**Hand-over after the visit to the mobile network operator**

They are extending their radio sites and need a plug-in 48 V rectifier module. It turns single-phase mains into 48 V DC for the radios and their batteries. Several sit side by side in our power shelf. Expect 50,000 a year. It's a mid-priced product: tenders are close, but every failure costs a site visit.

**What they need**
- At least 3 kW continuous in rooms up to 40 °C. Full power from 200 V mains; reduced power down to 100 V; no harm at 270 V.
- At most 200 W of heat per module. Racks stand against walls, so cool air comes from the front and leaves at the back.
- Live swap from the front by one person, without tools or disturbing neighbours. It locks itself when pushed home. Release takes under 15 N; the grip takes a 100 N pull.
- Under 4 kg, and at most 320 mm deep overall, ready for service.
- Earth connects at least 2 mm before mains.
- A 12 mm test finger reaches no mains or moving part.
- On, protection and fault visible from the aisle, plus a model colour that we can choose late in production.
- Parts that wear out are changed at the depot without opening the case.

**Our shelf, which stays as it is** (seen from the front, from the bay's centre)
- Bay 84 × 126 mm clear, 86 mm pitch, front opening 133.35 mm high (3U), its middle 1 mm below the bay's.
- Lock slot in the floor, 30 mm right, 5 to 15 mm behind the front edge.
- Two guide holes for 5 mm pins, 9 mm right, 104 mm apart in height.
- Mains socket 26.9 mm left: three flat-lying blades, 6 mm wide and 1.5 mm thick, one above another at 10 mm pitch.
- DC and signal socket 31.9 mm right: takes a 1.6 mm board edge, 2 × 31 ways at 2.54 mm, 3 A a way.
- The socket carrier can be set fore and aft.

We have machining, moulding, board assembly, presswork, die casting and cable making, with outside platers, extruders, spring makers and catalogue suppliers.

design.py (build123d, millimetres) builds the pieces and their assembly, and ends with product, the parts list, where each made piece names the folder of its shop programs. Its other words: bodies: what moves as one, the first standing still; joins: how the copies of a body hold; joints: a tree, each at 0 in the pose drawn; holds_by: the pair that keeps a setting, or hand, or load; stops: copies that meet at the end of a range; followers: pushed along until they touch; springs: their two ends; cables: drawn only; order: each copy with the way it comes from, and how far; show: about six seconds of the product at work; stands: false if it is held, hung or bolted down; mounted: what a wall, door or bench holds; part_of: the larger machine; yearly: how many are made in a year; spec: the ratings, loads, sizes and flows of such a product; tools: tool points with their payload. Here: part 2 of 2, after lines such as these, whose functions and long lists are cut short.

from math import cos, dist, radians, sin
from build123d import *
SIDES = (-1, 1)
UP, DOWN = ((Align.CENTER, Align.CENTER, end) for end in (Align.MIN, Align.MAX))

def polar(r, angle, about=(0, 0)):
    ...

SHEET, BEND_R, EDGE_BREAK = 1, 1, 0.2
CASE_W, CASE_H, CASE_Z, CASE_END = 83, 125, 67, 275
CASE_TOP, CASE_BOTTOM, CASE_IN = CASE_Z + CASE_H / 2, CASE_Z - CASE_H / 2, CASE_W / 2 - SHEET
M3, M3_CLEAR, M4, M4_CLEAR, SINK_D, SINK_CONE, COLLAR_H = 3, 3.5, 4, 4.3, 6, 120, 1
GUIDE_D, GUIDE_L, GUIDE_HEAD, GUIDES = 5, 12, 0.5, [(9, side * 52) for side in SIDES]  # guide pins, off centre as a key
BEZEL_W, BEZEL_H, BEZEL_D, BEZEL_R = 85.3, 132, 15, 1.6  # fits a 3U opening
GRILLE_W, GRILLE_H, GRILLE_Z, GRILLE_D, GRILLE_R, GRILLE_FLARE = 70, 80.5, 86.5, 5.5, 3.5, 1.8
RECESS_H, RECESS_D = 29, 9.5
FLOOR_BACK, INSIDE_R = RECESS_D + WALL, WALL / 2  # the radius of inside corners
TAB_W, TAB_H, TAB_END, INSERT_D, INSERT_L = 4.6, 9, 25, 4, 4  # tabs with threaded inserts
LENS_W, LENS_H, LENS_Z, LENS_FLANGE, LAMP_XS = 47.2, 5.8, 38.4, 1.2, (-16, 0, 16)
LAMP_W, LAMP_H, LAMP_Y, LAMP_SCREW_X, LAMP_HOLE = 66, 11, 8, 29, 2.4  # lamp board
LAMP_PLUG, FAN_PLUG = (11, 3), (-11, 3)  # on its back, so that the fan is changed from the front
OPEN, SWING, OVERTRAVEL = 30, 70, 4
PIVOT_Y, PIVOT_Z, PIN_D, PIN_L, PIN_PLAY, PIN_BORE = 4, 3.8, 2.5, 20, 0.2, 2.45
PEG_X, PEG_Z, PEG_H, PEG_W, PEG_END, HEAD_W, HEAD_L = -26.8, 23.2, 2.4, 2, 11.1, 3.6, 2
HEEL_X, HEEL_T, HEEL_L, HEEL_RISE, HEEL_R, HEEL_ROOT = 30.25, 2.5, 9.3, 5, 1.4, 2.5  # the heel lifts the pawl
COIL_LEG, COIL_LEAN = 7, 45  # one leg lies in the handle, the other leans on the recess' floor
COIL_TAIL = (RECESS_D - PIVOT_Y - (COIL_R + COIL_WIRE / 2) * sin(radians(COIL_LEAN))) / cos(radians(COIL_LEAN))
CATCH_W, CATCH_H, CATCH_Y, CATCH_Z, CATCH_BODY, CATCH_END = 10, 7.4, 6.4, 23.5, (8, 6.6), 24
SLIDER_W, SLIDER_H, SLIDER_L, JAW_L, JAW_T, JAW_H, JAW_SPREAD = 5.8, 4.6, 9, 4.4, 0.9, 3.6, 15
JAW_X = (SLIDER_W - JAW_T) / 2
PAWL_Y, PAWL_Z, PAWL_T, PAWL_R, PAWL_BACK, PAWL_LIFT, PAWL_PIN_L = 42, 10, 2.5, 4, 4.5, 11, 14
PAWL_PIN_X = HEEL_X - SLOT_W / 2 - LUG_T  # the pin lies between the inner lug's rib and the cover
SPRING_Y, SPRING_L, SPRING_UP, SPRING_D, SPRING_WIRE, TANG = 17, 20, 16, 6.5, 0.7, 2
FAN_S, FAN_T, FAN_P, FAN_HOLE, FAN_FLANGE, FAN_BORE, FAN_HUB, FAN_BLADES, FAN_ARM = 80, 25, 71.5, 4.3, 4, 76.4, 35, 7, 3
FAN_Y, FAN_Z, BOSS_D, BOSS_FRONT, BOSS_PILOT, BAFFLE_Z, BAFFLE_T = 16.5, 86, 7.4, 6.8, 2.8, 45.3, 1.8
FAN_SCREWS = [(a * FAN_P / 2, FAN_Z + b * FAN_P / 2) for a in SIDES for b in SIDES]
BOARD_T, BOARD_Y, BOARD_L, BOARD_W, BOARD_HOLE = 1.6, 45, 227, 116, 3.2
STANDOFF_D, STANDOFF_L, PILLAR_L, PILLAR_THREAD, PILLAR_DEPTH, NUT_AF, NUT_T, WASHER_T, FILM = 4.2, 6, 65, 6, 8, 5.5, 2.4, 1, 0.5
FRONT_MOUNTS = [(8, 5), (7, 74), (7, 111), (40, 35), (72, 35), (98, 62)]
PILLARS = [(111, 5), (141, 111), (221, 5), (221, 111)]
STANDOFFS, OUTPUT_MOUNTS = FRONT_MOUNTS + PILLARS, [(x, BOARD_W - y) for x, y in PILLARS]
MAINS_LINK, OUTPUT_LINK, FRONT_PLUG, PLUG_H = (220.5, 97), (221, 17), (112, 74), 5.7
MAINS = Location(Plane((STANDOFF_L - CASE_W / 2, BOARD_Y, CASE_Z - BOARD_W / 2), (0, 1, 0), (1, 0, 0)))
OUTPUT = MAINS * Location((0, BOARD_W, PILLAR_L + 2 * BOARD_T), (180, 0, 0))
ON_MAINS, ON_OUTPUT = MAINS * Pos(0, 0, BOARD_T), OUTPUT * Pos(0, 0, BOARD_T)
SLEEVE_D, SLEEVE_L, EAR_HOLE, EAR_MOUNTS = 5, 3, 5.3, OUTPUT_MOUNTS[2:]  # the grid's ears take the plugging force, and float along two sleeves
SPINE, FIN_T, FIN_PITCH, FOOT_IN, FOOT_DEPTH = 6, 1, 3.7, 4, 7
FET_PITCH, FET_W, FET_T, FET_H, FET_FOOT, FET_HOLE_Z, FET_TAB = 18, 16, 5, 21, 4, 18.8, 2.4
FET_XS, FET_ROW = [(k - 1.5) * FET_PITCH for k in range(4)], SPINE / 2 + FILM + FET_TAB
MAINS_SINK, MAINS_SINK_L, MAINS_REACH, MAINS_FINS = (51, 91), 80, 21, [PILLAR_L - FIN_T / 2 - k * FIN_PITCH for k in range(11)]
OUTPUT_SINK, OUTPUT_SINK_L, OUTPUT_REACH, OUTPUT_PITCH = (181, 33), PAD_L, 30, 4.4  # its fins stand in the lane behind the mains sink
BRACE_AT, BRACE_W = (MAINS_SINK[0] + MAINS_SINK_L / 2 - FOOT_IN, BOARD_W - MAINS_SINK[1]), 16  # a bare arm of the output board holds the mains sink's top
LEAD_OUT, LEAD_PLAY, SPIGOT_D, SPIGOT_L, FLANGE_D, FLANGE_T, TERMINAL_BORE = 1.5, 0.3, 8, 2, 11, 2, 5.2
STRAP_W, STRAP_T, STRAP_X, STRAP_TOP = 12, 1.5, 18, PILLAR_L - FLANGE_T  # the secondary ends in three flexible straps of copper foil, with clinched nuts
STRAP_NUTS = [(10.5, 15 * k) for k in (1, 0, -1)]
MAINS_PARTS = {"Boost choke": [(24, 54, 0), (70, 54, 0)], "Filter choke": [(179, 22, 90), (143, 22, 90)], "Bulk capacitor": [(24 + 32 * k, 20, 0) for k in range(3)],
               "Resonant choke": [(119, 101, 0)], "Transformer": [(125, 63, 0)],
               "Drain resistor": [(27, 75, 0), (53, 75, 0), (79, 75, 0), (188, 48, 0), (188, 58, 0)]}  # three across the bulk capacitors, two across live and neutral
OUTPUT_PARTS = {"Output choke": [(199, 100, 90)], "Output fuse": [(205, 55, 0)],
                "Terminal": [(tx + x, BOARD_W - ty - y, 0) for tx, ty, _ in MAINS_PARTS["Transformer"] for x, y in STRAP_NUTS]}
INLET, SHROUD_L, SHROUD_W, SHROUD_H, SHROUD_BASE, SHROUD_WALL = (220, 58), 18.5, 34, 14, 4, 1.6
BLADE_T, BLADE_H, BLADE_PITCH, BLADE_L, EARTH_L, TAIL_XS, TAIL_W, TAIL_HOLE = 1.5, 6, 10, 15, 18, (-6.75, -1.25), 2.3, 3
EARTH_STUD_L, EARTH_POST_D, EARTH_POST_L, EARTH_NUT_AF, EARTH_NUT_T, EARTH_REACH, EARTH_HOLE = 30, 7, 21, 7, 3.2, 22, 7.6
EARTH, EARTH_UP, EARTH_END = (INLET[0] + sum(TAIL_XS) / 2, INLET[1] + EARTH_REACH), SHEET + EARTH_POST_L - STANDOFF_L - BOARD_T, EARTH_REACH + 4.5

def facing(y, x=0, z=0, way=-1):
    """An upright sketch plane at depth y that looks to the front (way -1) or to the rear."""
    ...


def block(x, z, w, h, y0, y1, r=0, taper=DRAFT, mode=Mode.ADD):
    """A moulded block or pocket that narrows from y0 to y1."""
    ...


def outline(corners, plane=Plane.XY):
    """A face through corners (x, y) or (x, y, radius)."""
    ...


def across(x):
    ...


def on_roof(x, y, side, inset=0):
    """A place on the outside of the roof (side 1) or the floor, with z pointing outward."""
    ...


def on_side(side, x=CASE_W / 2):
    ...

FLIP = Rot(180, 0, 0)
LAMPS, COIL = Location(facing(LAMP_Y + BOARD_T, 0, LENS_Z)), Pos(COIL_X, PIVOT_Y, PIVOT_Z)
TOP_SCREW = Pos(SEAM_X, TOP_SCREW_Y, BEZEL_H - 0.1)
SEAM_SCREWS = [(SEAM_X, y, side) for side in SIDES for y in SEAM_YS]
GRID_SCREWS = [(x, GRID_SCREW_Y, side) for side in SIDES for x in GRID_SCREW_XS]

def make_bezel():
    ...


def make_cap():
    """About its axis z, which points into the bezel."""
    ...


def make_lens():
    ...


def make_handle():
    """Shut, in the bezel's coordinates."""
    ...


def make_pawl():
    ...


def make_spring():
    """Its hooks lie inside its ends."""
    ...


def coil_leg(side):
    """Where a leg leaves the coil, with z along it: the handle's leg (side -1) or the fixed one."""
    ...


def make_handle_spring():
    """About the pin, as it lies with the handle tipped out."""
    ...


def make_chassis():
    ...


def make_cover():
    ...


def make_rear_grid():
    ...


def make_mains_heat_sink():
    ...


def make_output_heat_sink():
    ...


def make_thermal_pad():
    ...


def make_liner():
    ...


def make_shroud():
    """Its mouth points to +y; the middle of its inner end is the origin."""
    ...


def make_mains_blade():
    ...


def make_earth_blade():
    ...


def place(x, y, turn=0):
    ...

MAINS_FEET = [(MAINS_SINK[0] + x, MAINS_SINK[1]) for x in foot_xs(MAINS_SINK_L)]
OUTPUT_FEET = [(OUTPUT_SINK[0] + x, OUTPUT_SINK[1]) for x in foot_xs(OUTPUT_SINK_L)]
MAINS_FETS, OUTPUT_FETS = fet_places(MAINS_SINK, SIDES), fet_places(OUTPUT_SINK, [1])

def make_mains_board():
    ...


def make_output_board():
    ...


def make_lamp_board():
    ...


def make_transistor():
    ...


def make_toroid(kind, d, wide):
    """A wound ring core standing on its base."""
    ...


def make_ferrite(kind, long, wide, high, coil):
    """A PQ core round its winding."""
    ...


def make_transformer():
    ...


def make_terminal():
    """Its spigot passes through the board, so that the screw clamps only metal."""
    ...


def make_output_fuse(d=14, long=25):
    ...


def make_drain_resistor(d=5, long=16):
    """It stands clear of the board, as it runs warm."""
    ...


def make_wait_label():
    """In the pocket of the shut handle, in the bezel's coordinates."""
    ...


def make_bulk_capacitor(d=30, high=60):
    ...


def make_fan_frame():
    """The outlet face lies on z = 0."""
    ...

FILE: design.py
def make_fan_rotor():
    low, high, tip = FAN_ARM + 0.4, FAN_T - 0.5, FAN_BORE / 2 - 1
    with BuildPart() as vane:
        for r, lean in ((FAN_HUB / 2 - 3, 48), (tip + 2, 32)):
            half = (high - low - 2) / sin(radians(lean)) / 2
            with BuildSketch(Plane((r, 0, (low + high) / 2), (0, cos(radians(lean)), sin(radians(lean))), (1, 0, 0))):
                with BuildLine():
                    ThreePointArc((-half, 0), (0, half * 0.14 + 1.2), (half, 0))
                    ThreePointArc((half, 0), (0, half * 0.14), (-half, 0))
                make_face()
        loft()
        Cylinder(tip, FAN_T, align=UP, mode=Mode.INTERSECT)
    with BuildPart() as rotor:
        with Locations((0, 0, low)):
            Cylinder(FAN_HUB / 2, high - low, align=UP)
        fillet(rotor.edges().group_by(Axis.Z)[-1], 1.4)
        with PolarLocations(0, FAN_BLADES):
            add(vane.part)
    return rotor.part


def make_catch_body():
    with BuildPart() as body:
        block(0, 0, CATCH_W, CATCH_H, CATCH_Y, RECESS_D, r=0.6, taper=0)
        block(0, 0, *CATCH_BODY, RECESS_D, CATCH_END, taper=0)
        for side in SIDES:  # snap wings
            x = side * CATCH_BODY[0] / 2
            extrude(outline([(x, FLOOR_BACK + 0.15), (x + side * 0.6, FLOOR_BACK + 0.15), (x, FLOOR_BACK + 5)]), 1.5, both=True)
        block(0, 0, SLIDER_W + 0.2, SLIDER_H + 0.2, CATCH_Y, CATCH_END - 2, taper=0, mode=Mode.SUBTRACT)
        chamfer(body.faces().sort_by(Axis.Y)[0].inner_wires()[0].edges(), 0.3)
    return body.part


def make_catch_slider():
    with BuildPart() as slider:
        block(0, 0, SLIDER_W, SLIDER_H, CATCH_Y, CATCH_Y + SLIDER_L, taper=0)
        with Locations(*[(side * JAW_X, CATCH_Y + JAW_T / 2, 0) for side in SIDES]):
            Box(JAW_T + 0.1, JAW_T + 0.1, JAW_H + 0.1, mode=Mode.SUBTRACT)
    return slider.part


def make_catch_jaw():
    """The right one, about its root."""
    half, hook = JAW_T / 2, JAW_T / 2 + (HEAD_W - PEG_W) / 2
    with BuildPart() as jaw:
        extrude(outline([(half, 0), (half, -JAW_L), (-half, -JAW_L), (-hook, 0.8 - JAW_L), (-hook, -HEAD_L - 0.9), (-half, -HEAD_L - 0.9), (-half, 0)]), JAW_H / 2, both=True)
        Cylinder(half, JAW_H)
    return jaw.part


def make_screw(d, length, head_d, head_h, point=0.3):
    """Cross-recessed; a pan head stands on z = 0, a countersunk one (head_h < 0) ends there."""
    head = [(head_d / 2, 0), (head_d / 2, head_h, head_h * 0.55), (0, head_h)] if head_h > 0 else [(head_d / 2, 0), (0, 0)]
    with BuildPart() as screw:
        revolve(outline([(0, -length), (max(d / 2 - point, 0.3), -length), (d / 2, point - length), (d / 2, min(head_h, 0)), *head], Plane.XZ), Axis.Z)
        for turn in (0, 90):
            top = max(head_h, 0)
            recess = [(-d * 0.55, top), (-d * 0.15, top - d * 0.5), (d * 0.15, top - d * 0.5), (d * 0.55, top)]
            extrude(outline(recess, Plane.XZ.rotated((0, 0, turn))), d * 0.12, both=True, mode=Mode.SUBTRACT)
    return screw.part


def tube(d, bore, length, align=UP):
    with BuildPart() as ring:
        Cylinder(d / 2, length, align=align)
        Hole(bore / 2)
    return ring.part


def make_washer_screw(d, length, head_d, head_h, washer_d):
    """A pan head over its captive washer, which is pressed flat on z = 0."""
    with BuildPart() as screw:
        Cylinder(washer_d / 2, WASHER_T, align=UP)
        with Locations((0, 0, WASHER_T)):
            add(make_screw(d, length, head_d, head_h))
    return screw.part


def make_washer_nut(d, flats, height, washer_d):
    with BuildPart() as nut:
        Cylinder(washer_d / 2, WASHER_T, align=UP)
        with BuildSketch(Plane.XY.offset(WASHER_T)):
            RegularPolygon(flats / 2, 6, major_radius=False)
        extrude(amount=height)
        Hole(d / 2)
    return nut.part


def make_guide_pin():
    """Its head lies under z = 0."""
    r, tip = GUIDE_D / 2, GUIDE_L - GUIDE_HEAD
    with BuildPart() as guide:
        revolve(outline([(0, -GUIDE_HEAD), (r + 0.75, -GUIDE_HEAD), (r + 0.75, 0), (r, 0), (r, tip - 3, 2), (1, tip, 0.5), (0, tip)], Plane.XZ), Axis.Z)
    return guide.part


def make_pillar():
    with BuildPart() as pillar:
        with BuildSketch():
            RegularPolygon(NUT_AF / 2, 6, major_radius=False)
        extrude(amount=PILLAR_L)
        Cylinder(M3 / 2, PILLAR_THREAD, align=DOWN)
        with Locations((0, 0, PILLAR_L)):
            Hole(M3 / 2, PILLAR_DEPTH)
    return pillar.part


def make_dowel(length, d=PIN_D):
    with BuildPart() as dowel:
        Cylinder(d / 2, length, align=UP)
        chamfer(dowel.edges().filter_by(GeomType.CIRCLE), 0.25)
    return dowel.part


if __name__ == "__main__":
    case_screw, seam_screw = (make_screw(M3, length, SINK_D, -0.866) for length in (6, 4))

    board_screw, terminal_screw = make_washer_screw(M3, 8, 5.6, 2.4, 6), make_washer_screw(M4, 10, 8, 3.1, 9)
    long_screw, clamp_screw = (make_washer_screw(M3, length, 5.6, 2.4, 7) for length in (12, 22))
    fan_screw, lamp_screw = make_screw(3.5, 32, 6.6, 2.9, 2.8), make_screw(2.2, 6.5, 4.2, 1.8, 1.75)
    standoff, sleeve, insert = tube(STANDOFF_D, M3, STANDOFF_L), tube(SLEEVE_D, BOARD_HOLE, SLEEVE_L), tube(INSERT_D, M3, INSERT_L, DOWN)
    nut, pillar, pin, guide_pin, liner, terminal = make_washer_nut(M3, NUT_AF, NUT_T, 7), make_pillar(), make_dowel(PIN_L), make_guide_pin(), make_liner(), make_terminal()
    transistor, can, pad, mains_blade = make_transistor(), make_bulk_capacitor(), make_thermal_pad(), make_mains_blade()

    boost_choke, filter_choke, drain_resistor = make_toroid("Boost choke", 44, 28), make_toroid("Filter choke", 30, 20), make_drain_resistor()
    swing = Pos(0, PIVOT_Y, PIVOT_Z) * Rot(OPEN, 0, 0) * Pos(0, -PIVOT_Y, -PIVOT_Z)
    fan, catch = Location(facing(FAN_Y + FAN_T, 0, FAN_Z)), Pos(PEG_X, 0, CATCH_Z)
    mains_sink, output_sink, inlet = ON_MAINS * Pos(*MAINS_SINK), ON_OUTPUT * Pos(*OUTPUT_SINK), ON_MAINS * Pos(*INLET)
    clamps = lambda sink, side: [sink * Location(facing(side * (SPINE / 2 + FILM + FET_T), x, FET_HOLE_Z, side)) for x in FET_XS]
    behind_output = lambda places: [OUTPUT * Pos(*p[:2]) * FLIP for p in places]
    blades = [inlet * Location(facing(k * BLADE_PITCH + BLADE_T / 2)) for k in (-1, 0, 1)]
    on_mains = lambda kind: [ON_MAINS * place(*p) for p in MAINS_PARTS[kind]]
    on_output = lambda kind: [ON_OUTPUT * place(*p) for p in OUTPUT_PARTS[kind]]
    assembly = Compound(children=[
        Pos() * make_chassis(),  # Chassis-1
        Pos() * make_cover(),  # Cover-1
        Pos() * make_rear_grid(),  # Rear grid-1
        *[Location(facing(CASE_END - SHEET, x, CASE_Z + z, 1)) * guide_pin for x, z in GUIDES],  # Guide pin
        Pos() * make_bezel(),  # Bezel-1
        Location(facing(0, 0, GRILLE_Z, 1)) * make_cap(),  # Cap-1
        Pos(0, 0, LENS_Z) * make_lens(),  # Lens-1
        LAMPS * make_lamp_board(),  # Lamp board-1
        *[LAMPS * Pos(side * LAMP_SCREW_X, 0) * FLIP * lamp_screw for side in SIDES],  # Lamp screw
        swing * make_handle(),  # Handle-1
        swing * make_wait_label(),  # Wait label-1
        *[Location((side * (BEZEL_W / 2 - 0.4), PIVOT_Y, PIVOT_Z), (0, -90 * side, 0)) * pin for side in SIDES],  # Handle pin
        COIL * make_handle_spring(),  # Handle spring-1
        catch * make_catch_body(),  # Catch body-1
        catch * make_catch_slider(),  # Catch slider-1
        *[catch * Rot(0, turn, 0) * Location((JAW_X, CATCH_Y + JAW_T / 2, 0), (0, 0, JAW_SPREAD)) * make_catch_jaw() for turn in (180, 0)],  # Catch jaw
        Pos(0, PAWL_Y, PAWL_Z) * Location(across(HEEL_X - PAWL_T / 2)) * make_pawl(),  # Pawl-1
        Location((PAWL_PIN_X, PAWL_Y, PAWL_Z), (0, 90, 0)) * make_dowel(PAWL_PIN_L),  # Pawl pin-1
        Location(facing(SPRING_Y, HEEL_X, PAWL_Z + SPRING_UP, 1)) * make_spring(),  # Spring-1
        fan * make_fan_frame(),  # Fan frame-1
        fan * make_fan_rotor(),  # Fan rotor-1
        *[Location(facing(FAN_Y + FAN_T, x, z, 1)) * fan_screw for x, z in FAN_SCREWS],  # Fan screw
        *[on_side(side, CASE_IN - 0.1) * insert for side in SIDES],  # Tab insert
        *[at * case_screw for at in (on_side(-1), TOP_SCREW, on_side(1))],  # Case screw
        *[on_roof(*p) * seam_screw for p in SEAM_SCREWS + GRID_SCREWS],  # Seam screw
        *[MAINS * Pos(*p, -STANDOFF_L) * standoff for p in STANDOFFS],  # Standoff
        MAINS * Pos(*EARTH, -STANDOFF_L) * make_dowel(EARTH_STUD_L, M4),  # Earth stud-1
        MAINS * Pos(*EARTH, SHEET - STANDOFF_L) * tube(EARTH_POST_D, M4_CLEAR, EARTH_POST_L),  # Earth standoff-1
        *[MAINS * Pos(0, 0, z - STANDOFF_L) * liner for z in (SHEET, CASE_W - SHEET - FILM)],  # Liner
        MAINS * make_mains_board(),  # Mains board-1
        OUTPUT * make_output_board(),  # Output board-1
        *[ON_MAINS * Pos(*p) * pillar for p in PILLARS],  # Pillar
        *[at * board_screw for at in [ON_MAINS * Pos(*p) for p in FRONT_MOUNTS] + behind_output([*OUTPUT_MOUNTS[:2], BRACE_AT])],  # Board screw
        *[at * sleeve for at in behind_output(EAR_MOUNTS)],  # Ear sleeve
        *[at * Pos(0, 0, SLEEVE_L) * long_screw for at in behind_output(EAR_MOUNTS)],  # Ear screw
        ON_MAINS * Pos(*EARTH, EARTH_UP + BLADE_T) * make_washer_nut(M4, EARTH_NUT_AF, EARTH_NUT_T, 9),  # Earth nut-1
        mains_sink * make_mains_heat_sink(),  # Mains heat sink-1
        output_sink * make_output_heat_sink(),  # Output heat sink-1
        *[at * board_screw for at in [MAINS * Pos(*p) * FLIP for p in MAINS_FEET] + behind_output(OUTPUT_FEET)],  # Sink screw
        *[sink * Rot(0, 0, turn) * Location(facing(-SPINE / 2)) * pad for sink, turn in ((mains_sink, 0), (mains_sink, 180), (output_sink, 180))],  # Thermal pad
        *[ON_MAINS * place(*p) * transistor for p in MAINS_FETS],  # Bridge transistor
        *[ON_OUTPUT * place(*p) * transistor for p in OUTPUT_FETS],  # Output transistor
        *[at * clamp_screw for at in clamps(mains_sink, -1)],  # Clamp screw
        *[at * nut for at in clamps(mains_sink, 1)],  # Clamp nut
        *[at * long_screw for at in clamps(output_sink, 1)],  # Transistor screw
        *[at * boost_choke for at in on_mains("Boost choke")],  # Boost choke
        *[at * filter_choke for at in on_mains("Filter choke")],  # Filter choke
        *[at * can for at in on_mains("Bulk capacitor")],  # Bulk capacitor
        *[at * drain_resistor for at in on_mains("Drain resistor")],  # Drain resistor
        on_mains("Resonant choke")[0] * make_ferrite("Resonant choke", 22, 32, 30, 24),  # Resonant choke-1
        on_mains("Transformer")[0] * make_transformer(),  # Transformer-1
        *[at * terminal for at in on_output("Terminal")],  # Terminal
        *[at * Pos(0, 0, -SPIGOT_L) * FLIP * terminal_screw for at in on_output("Terminal")],  # Terminal screw
        on_output("Output choke")[0] * make_toroid("Output choke", 26, 18),  # Output choke-1
        on_output("Output fuse")[0] * make_output_fuse(),  # Output fuse-1
        inlet * Location((0, 0, SHROUD_H / 2), (0, 0, -90)) * make_shroud(),  # Shroud-1
        *[at * mains_blade for at in blades[::2]],  # Mains blade
        blades[1] * make_earth_blade(),  # Earth blade-1
    ])


def made(name, material, finish):
    return {name: {"folder": name.lower().replace(" ", "_"), "material": material, "finish": finish}}


def bought(name, sold_as, finish=None, grams=None, **more):
    return {name: {"bought": sold_as, **({"finish": finish, "grams": grams} if finish else {}), **more}}


def copies(name, first, last=None):
    """Name-1 to Name-first, or Name-first to Name-last."""
    return [f"{name}-{k}" for k in (range(first, last + 1) if last else range(1, first + 1))]


def put(names, way=None, travel=20):
    return {"put": [names] if isinstance(names, str) else names, **({"from": way, "travel": travel} if way else {})}


def thread(male, z0, z1, d=M3, at=(0, 0)):
    return {"male": male, "d": d, "pitch": {M3: 0.5, M4: 0.7}[d], "from": [*at, z0], "to": [*at, z1]}


def washer_screws(names, d, length, washer):
    sold_as = f"pan head screw M{d} x {length}, cross recess, with captive {washer}"
    return {name: bought(name, sold_as, "zinc steel", d * d * (length + 8) / 160, material="steel", threads=[thread(True, 0, WASHER_T - length, d)])[name] for name in names}


def cable(d, *stops):
    """A lead through stops (place, direction)."""
    # sleeved for 4 kV, as it passes mains parts
    return {"d": d, "finish": "black rubber", "through": [["case", list(at), way] for at, way in stops]}


def plug(on, at, height=PLUG_H):
    return (on * Pos(*at, height)).position


LEFT, RIGHT, FRONT, REAR, BELOW, ABOVE = [-1, 0, 0], [1, 0, 0], [0, -1, 0], [0, 1, 0], [0, 0, -1], [0, 0, 1]
GREY, STEEL, FAN, CATCH = "#9a9f9c plastic", "galvanised steel DX51D", "axial fan 80 x 80 x 25, 12 V 9 W, 70 CFM 180 Pa, ball bearings", "push-push latch 10 x 7.4, snap-in, 6 N"
JAWS = {"left jaw": "Catch jaw-1", "right jaw": "Catch jaw-2"}
HEAVY = copies("Boost choke", 2) + copies("Filter choke", 2) + copies("Bulk capacitor", 3) + ["Resonant choke-1", "Transformer-1"]  # bedded in silicone as well
CLINCHED = copies("Standoff", len(STANDOFFS)) + ["Earth stud-1"]
SOLDERED = {"Mains board-1": copies("Bridge transistor", 8) + copies("Drain resistor", 5) + HEAVY + copies("Mains blade", 2) + ["Earth blade-1"],
            "Output board-1": copies("Output transistor", 4) + copies("Terminal", 3) + ["Output choke-1", "Output fuse-1"]}
LEG_TIPS = [list((COIL * Location(coil_leg(side)) * Pos(0, 0, length)).position) for side, length in zip(SIDES, (COIL_LEG, COIL_TAIL))]

product = {
    "name": "48 V 3500 W plug-in rectifier module", "yearly": 50000, "stands": False, "mounted": ["Cover-1"], "part_of": "telecom power shelf",  # it slides in the shelf's guides and isn't bolted
    "pieces": {
        **made("Chassis", STEEL, "zinc steel"), **made("Cover", STEEL, "zinc steel"), **made("Rear grid", STEEL, "zinc steel"),
        **made("Bezel", "PC-ABS V0", GREY), **made("Handle", "PBT-GF30 V0", GREY), **made("Cap", "ABS V0", "#2f8a4c plastic"), **made("Lens", "PC V0", "clear"),
        **made("Pawl", "structural steel S355", "zinc steel"), **made("Spring", "stainless steel 304", "stainless steel"), **made("Handle spring", "stainless steel 304", "stainless steel"),
        **made("Mains board", "FR4", "green plastic"), **made("Output board", "FR4", "green plastic"), **made("Lamp board", "FR4", "white plastic"),
        **made("Mains heat sink", "aluminium 6063-T6", "aluminium"), **made("Output heat sink", "aluminium 6063-T6", "aluminium"),
        **made("Liner", "PC V0", "black plastic"), **made("Thermal pad", "silicone", "#d9b8b0 rubber"),  # ceramic-filled on glass cloth, 3 W/mK
        **made("Shroud", "PBT-GF30 V0", "black plastic"), **made("Mains blade", "copper", "silver"), **made("Earth blade", "copper", "silver"),
        **bought("Fan frame", FAN, "black plastic", 60, material="PBT-GF30 V0"), **bought("Fan rotor", FAN, "black plastic", 50, material="PBT-GF30 V0"),
        **bought("Catch body", CATCH, "black plastic", 1, material="acetal (POM)"), **bought("Catch slider", CATCH, "black plastic", 0.3, material="acetal (POM)"),
        **bought("Catch jaw", CATCH, "black plastic", 0.03, material="acetal (POM)"),  # the latch has its own spring and heart cam inside
        **bought("Bridge transistor", "SiC cascode FET TO-247, 650 V 27 mOhm, 12 V gate, 8 W", "black plastic", 6),
        **bought("Output transistor", "MOSFET TO-247, 150 V 2.7 mOhm, 5 W", "black plastic", 6),
        **bought("Boost choke", "toroidal choke 120 uH 23 A", "copper", 190), **bought("Filter choke", "common-mode choke 2 x 1.5 mH 23 A", "copper", 60),
        **bought("Resonant choke", "ferrite choke PQ32/30, litz wire, 11 uH, 16 A rms, 50 A peak", "dark grey plastic", 75), **bought("Output choke", "toroidal choke 1 uH 75 A", "copper", 45),
        **bought("Transformer", "ferrite transformer PQ50, 22 : 3 + 3 turns, 70 uH, 4 kV isolation, foil straps with M4 nuts", "dark grey plastic", 400,
                 threads=[thread(False, STRAP_TOP, STRAP_TOP - STRAP_T - 2, M4, at) for at in STRAP_NUTS]),
        **bought("Terminal", "solder-in terminal bush for M4, 85 A", "tin", 1.8, material="brass"), **bought("Output fuse", "solder-in telecom fuse 100 A 170 V DC, 100 kA", "white plastic", 14),
        **bought("Bulk capacitor", "snap-in capacitor 680 uF 450 V, 30 x 60", "#4a2c2a plastic", 65),
        **bought("Drain resistor", "flameproof film resistor 120 kOhm 5 %, 3 W 750 V, 5 x 16", "#a5523c plastic", 1),
        **bought("Wait label", "self-adhesive label 33.6 x 5.4 x 0.2, printed: After unplugging, wait 5 min before opening", "#f2c230 plastic", 0.04, material="PC V0"),
        **bought("Case screw", "countersunk screw M3 x 6, 120 degree head, cross recess, serrated under the head", "zinc steel", 0.4, material="steel", threads=[thread(True, -0.9, -6)]),
        **bought("Seam screw", "countersunk screw M3 x 4, 120 degree head, cross recess, serrated under the head", "zinc steel", 0.3, material="steel", threads=[thread(True, -0.9, -4)]),
        **bought("Pillar", "male-female hexagon standoff M3 x 65 + 6", "nickel", 14, material="brass", threads=[thread(True, -0.75, -PILLAR_THREAD), thread(False, PILLAR_L, PILLAR_L - PILLAR_DEPTH)]),
        **washer_screws(["Board screw", "Sink screw"], M3, 8, "spring and plain washer 6"), **washer_screws(["Ear screw", "Transistor screw"], M3, 12, "conical washer 7"),
        **washer_screws(["Clamp screw"], M3, 22, "conical washer 7"), **washer_screws(["Terminal screw"], M4, 10, "toothed conical washer 9"),
        **bought("Clamp nut", "nut M3 with captive conical washer 7", "zinc steel", 0.5, material="steel", threads=[thread(False, 0, WASHER_T + NUT_T)]),
        **bought("Earth nut", "nut M4 with captive toothed conical washer 9", "zinc steel", 1.1, material="steel", threads=[thread(False, 0, WASHER_T + EARTH_NUT_T, M4)]),
        **bought("Tab insert", "INSERT M3x4"), **bought("Standoff", "STANDOFF M3x6"), **bought("Earth stud", "STUD M4x30"),
        **bought("Earth standoff", "spacer sleeve 4.3 x 7 x 21", "nickel", 4.3, material="brass"),
        **bought("Ear sleeve", "spacer sleeve 3.2 x 5 x 3", "nickel", 0.3, material="brass"), **bought("Guide pin", "self-clinching guide pin 5 x 12, tapered", "zinc steel", 1.7, material="steel"),
        **bought("Fan screw", "TAPPING 3.5x32"), **bought("Lamp screw", "TAPPING 2.2x6.5"),
        **bought("Handle pin", "knurled pin 2.5 x 20 for plastics", "zinc steel", 0.8, material="steel"), **bought("Pawl pin", "knurled pin 2.5 x 14 for plastics", "zinc steel", 0.5, material="steel")},
    "bodies": {"case": ["Chassis-1"], "handle": ["Handle-1", "Wait label-1"], "pawl": ["Pawl-1"], "slider": ["Catch slider-1"], "rotor": ["Fan rotor-1"], **{jaw: [copy] for jaw, copy in JAWS.items()}},
    "joins": [["Cap-1", "Bezel-1", "snap"], ["Catch body-1", "Bezel-1", "snap"], ["Liner-1", "Chassis-1", "glue"], ["Liner-2", "Cover-1", "glue"], ["Wait label-1", "Handle-1", "glue"],
              *[[pin, "Bezel-1", "press"] for pin in copies("Handle pin", 2) + copies("Tab insert", 2) + ["Pawl pin-1"]], *[[s, "Chassis-1", "press"] for s in CLINCHED],
              *[[pin, "Rear grid-1", "press"] for pin in copies("Guide pin", 2)],
              # the blades only locate the shroud, which is trapped between their shoulders and the grid
              *[[b, "Shroud-1", "press"] for b in copies("Mains blade", 2) + ["Earth blade-1"]], *[[part, to, "solder"] for to, parts in SOLDERED.items() for part in parts],
              *[[part, "Mains board-1", "glue"] for part in HEAVY], ["Output choke-1", "Output board-1", "glue"]],
    "joints": [
        {"name": "handle", "type": "hinge", "on": "case", "moves": "handle", "at": [0, PIVOT_Y, PIVOT_Z], "axis": LEFT, "range": [OPEN - SWING, OPEN + OVERTRAVEL], "holds_by": ["Handle-1", "Catch jaw-1"]},  # both jaws hold it shut
        {"name": "pawl", "type": "hinge", "on": "case", "moves": "pawl", "at": [HEEL_X, PAWL_Y, PAWL_Z], "axis": LEFT, "range": [0, PAWL_LIFT]},
        {"name": "slider", "type": "slide", "on": "case", "moves": "slider", "at": [PEG_X, CATCH_Y, CATCH_Z], "axis": REAR, "range": [0, 6.6]},
        *[{"name": jaw, "type": "hinge", "on": "slider", "moves": jaw, "at": [PEG_X + side * JAW_X, CATCH_Y + JAW_T / 2, CATCH_Z], "axis": [0, 0, -side], "range": [0, JAW_SPREAD]} for jaw, side in zip(JAWS, SIDES)],
        {"name": "fan", "type": "hinge", "on": "case", "moves": "rotor", "at": [0, FAN_Y, FAN_Z], "axis": FRONT}],

    "stops": [{"joint": "handle", "at": OPEN - SWING, "between": ["Handle-1", "Bezel-1"]}, {"joint": "handle", "at": OPEN + OVERTRAVEL, "between": ["Handle-1", "Catch body-1"]},
              *[{"joint": "pawl", "at": at, "between": ["Pawl-1", "Bezel-1"]} for at in (0, PAWL_LIFT)]],
    "followers": [{"joint": "pawl", "between": ["Pawl-1", "Handle-1"], "toward": -1}, {"joint": "slider", "between": ["Catch slider-1", "Handle-1"], "toward": -1},
                  *[{"joint": jaw, "between": [copy, "Catch body-1"], "toward": -1} for jaw, copy in JAWS.items()]],
    "springs": [{"copy": "Spring-1", "from": ["case", [HEEL_X, SPRING_Y, PAWL_Z + SPRING_UP]], "to": ["pawl", [HEEL_X, SPRING_Y + SPRING_L, PAWL_Z + SPRING_UP]]},
                {"copy": "Handle spring-1", "from": ["handle", LEG_TIPS[0]], "to": ["case", LEG_TIPS[1]]}],
    "cables": [cable(3, ((-24, FAN_Y + FAN_T - 2, FAN_Z - FAN_S / 2), BELOW), ((-16, 30, 40), FRONT), (plug(LAMPS, FAN_PLUG, -PLUG_H), FRONT)),
               # a loop under the fan lets the front come out far enough to be unplugged
               cable(4, (plug(LAMPS, LAMP_PLUG, -PLUG_H), REAR), ((0, 28, 34), [-2, 0, -1]), ((-16, 34, 22), BELOW), ((0, 42, 14), RIGHT), ((21, 48, 30), [1, 0, 2]),
                     ((31, 62, 42), REAR), ((30, 128, 49), REAR), (plug(ON_OUTPUT, (FRONT_PLUG[0] - 6, FRONT_PLUG[1]), 2.4), REAR)),
               cable(3, (plug(ON_MAINS, MAINS_LINK), RIGHT), (plug(ON_OUTPUT, OUTPUT_LINK), RIGHT))],

    "order": [
        put("Chassis-1"), put(CLINCHED, LEFT, 35), put("Liner-1", RIGHT, 35), put("Earth standoff-1", RIGHT, 35),
        {"group": "mains", "steps": [
            put("Mains board-1"), put(copies("Drain resistor", 5), RIGHT),
            {"group": "mains sink", "steps": [
                put("Mains heat sink-1"), put("Thermal pad-1", BELOW), put("Thermal pad-2", ABOVE), put(copies("Bridge transistor", 4), BELOW), put(copies("Bridge transistor", 5, 8), ABOVE),
                put(copies("Clamp screw", 4), BELOW, 35), put(copies("Clamp nut", 4), ABOVE)]},
            put("@mains sink", RIGHT), put(copies("Sink screw", 2), LEFT),
            {"group": "inlet", "steps": [put("Shroud-1"), put(copies("Mains blade", 2) + ["Earth blade-1"], FRONT, 25)]}, put("@inlet", RIGHT),
            put(HEAVY, RIGHT, 70)]},
        put("@mains", RIGHT, 30), put(copies("Board screw", 6) + ["Earth nut-1"], RIGHT, 75), put(copies("Pillar", 4), RIGHT, 75),
        {"group": "output", "steps": [
            put("Output board-1"), put(copies("Terminal", 3) + ["Output choke-1", "Output fuse-1"], LEFT, 35),
            {"group": "output sink", "steps": [put("Output heat sink-1"), put("Thermal pad-3", BELOW), put(copies("Output transistor", 4), BELOW), put(copies("Transistor screw", 4), BELOW)]},
            put("@output sink", LEFT, 45), put(copies("Sink screw", 3, 4), RIGHT)]},
        put("@output", RIGHT, 60), put(copies("Board screw", 7, 9) + copies("Terminal screw", 3), RIGHT),
        {"group": "rear", "steps": [put("Rear grid-1"), put(copies("Guide pin", 2), FRONT, 30)]}, put("@rear", REAR, 35), put(copies("Ear sleeve", 2), RIGHT), put(copies("Ear screw", 2), RIGHT),
        {"group": "lid", "steps": [put("Cover-1"), put("Liner-2", LEFT, 90)]}, put("@lid", RIGHT, 90),
        put([f"Seam screw-{k}" for k in (1, 2, 5, 6)], BELOW), put([f"Seam screw-{k}" for k in (3, 4, 7, 8)], ABOVE),
        {"group": "front", "steps": [
            put("Bezel-1"), put("Tab insert-1", LEFT), put("Tab insert-2", RIGHT), put("Cap-1", FRONT), put("Lens-1", REAR, 45), put("Lamp board-1", REAR, 45), put(copies("Lamp screw", 2), REAR, 45),
            put(["Catch body-1", "Catch slider-1", *JAWS.values()], FRONT, 30), put("Spring-1", REAR, 35), put("Pawl-1", REAR, 45), put("Pawl pin-1", RIGHT),
            {"group": "handle", "steps": [put("Handle-1"), put("Wait label-1", [0, *polar(-1, OPEN)]), put("Handle spring-1", [0, *polar(1, OPEN)])]},
            put("@handle", [0, *polar(-1, OPEN)], 25), put("Handle pin-1", LEFT, 25), put("Handle pin-2", RIGHT, 25),
            put(["Fan frame-1", "Fan rotor-1"], REAR, 30), put(copies("Fan screw", 4), REAR, 40)]},
        put("@front", FRONT, 50), put("Case screw-1", LEFT), put("Case screw-2", ABOVE), put("Case screw-3", RIGHT)],
    "show": [{"move": {"handle": OPEN + OVERTRAVEL}, "seconds": 1}, {"move": {"handle": OPEN}, "seconds": 0.3}, {"light": True, "seconds": 0.4},
             {"move": {"fan": 2160}, "seconds": 2.2, "steady": True}, {"move": {"handle": OPEN + OVERTRAVEL}, "seconds": 0.3}, {"move": {"handle": 0}, "seconds": 0.5},
             {"move": {"handle": OPEN - SWING}, "seconds": 0.8}, {"light": False, "seconds": 0.2}, {"move": {"handle": 0}, "seconds": 0.6}],
    "spec": {"size": [BEZEL_W, None, BEZEL_H], "volts": 230, "watts": 3500, "mates": [["Fan frame-1", "fan 80"]],
             "swap": {"pull": FRONT, "grip": "Handle-1", "release": "handle", "tools": False},
             "air": {"in": FRONT, "watts": 180, "rise": 15}, "amps": {"Mains blade-1": 22.5, "Mains blade-2": 22.5},
             "loads": [{"on": "Handle-1", "newtons": 100, "way": FRONT}]}}
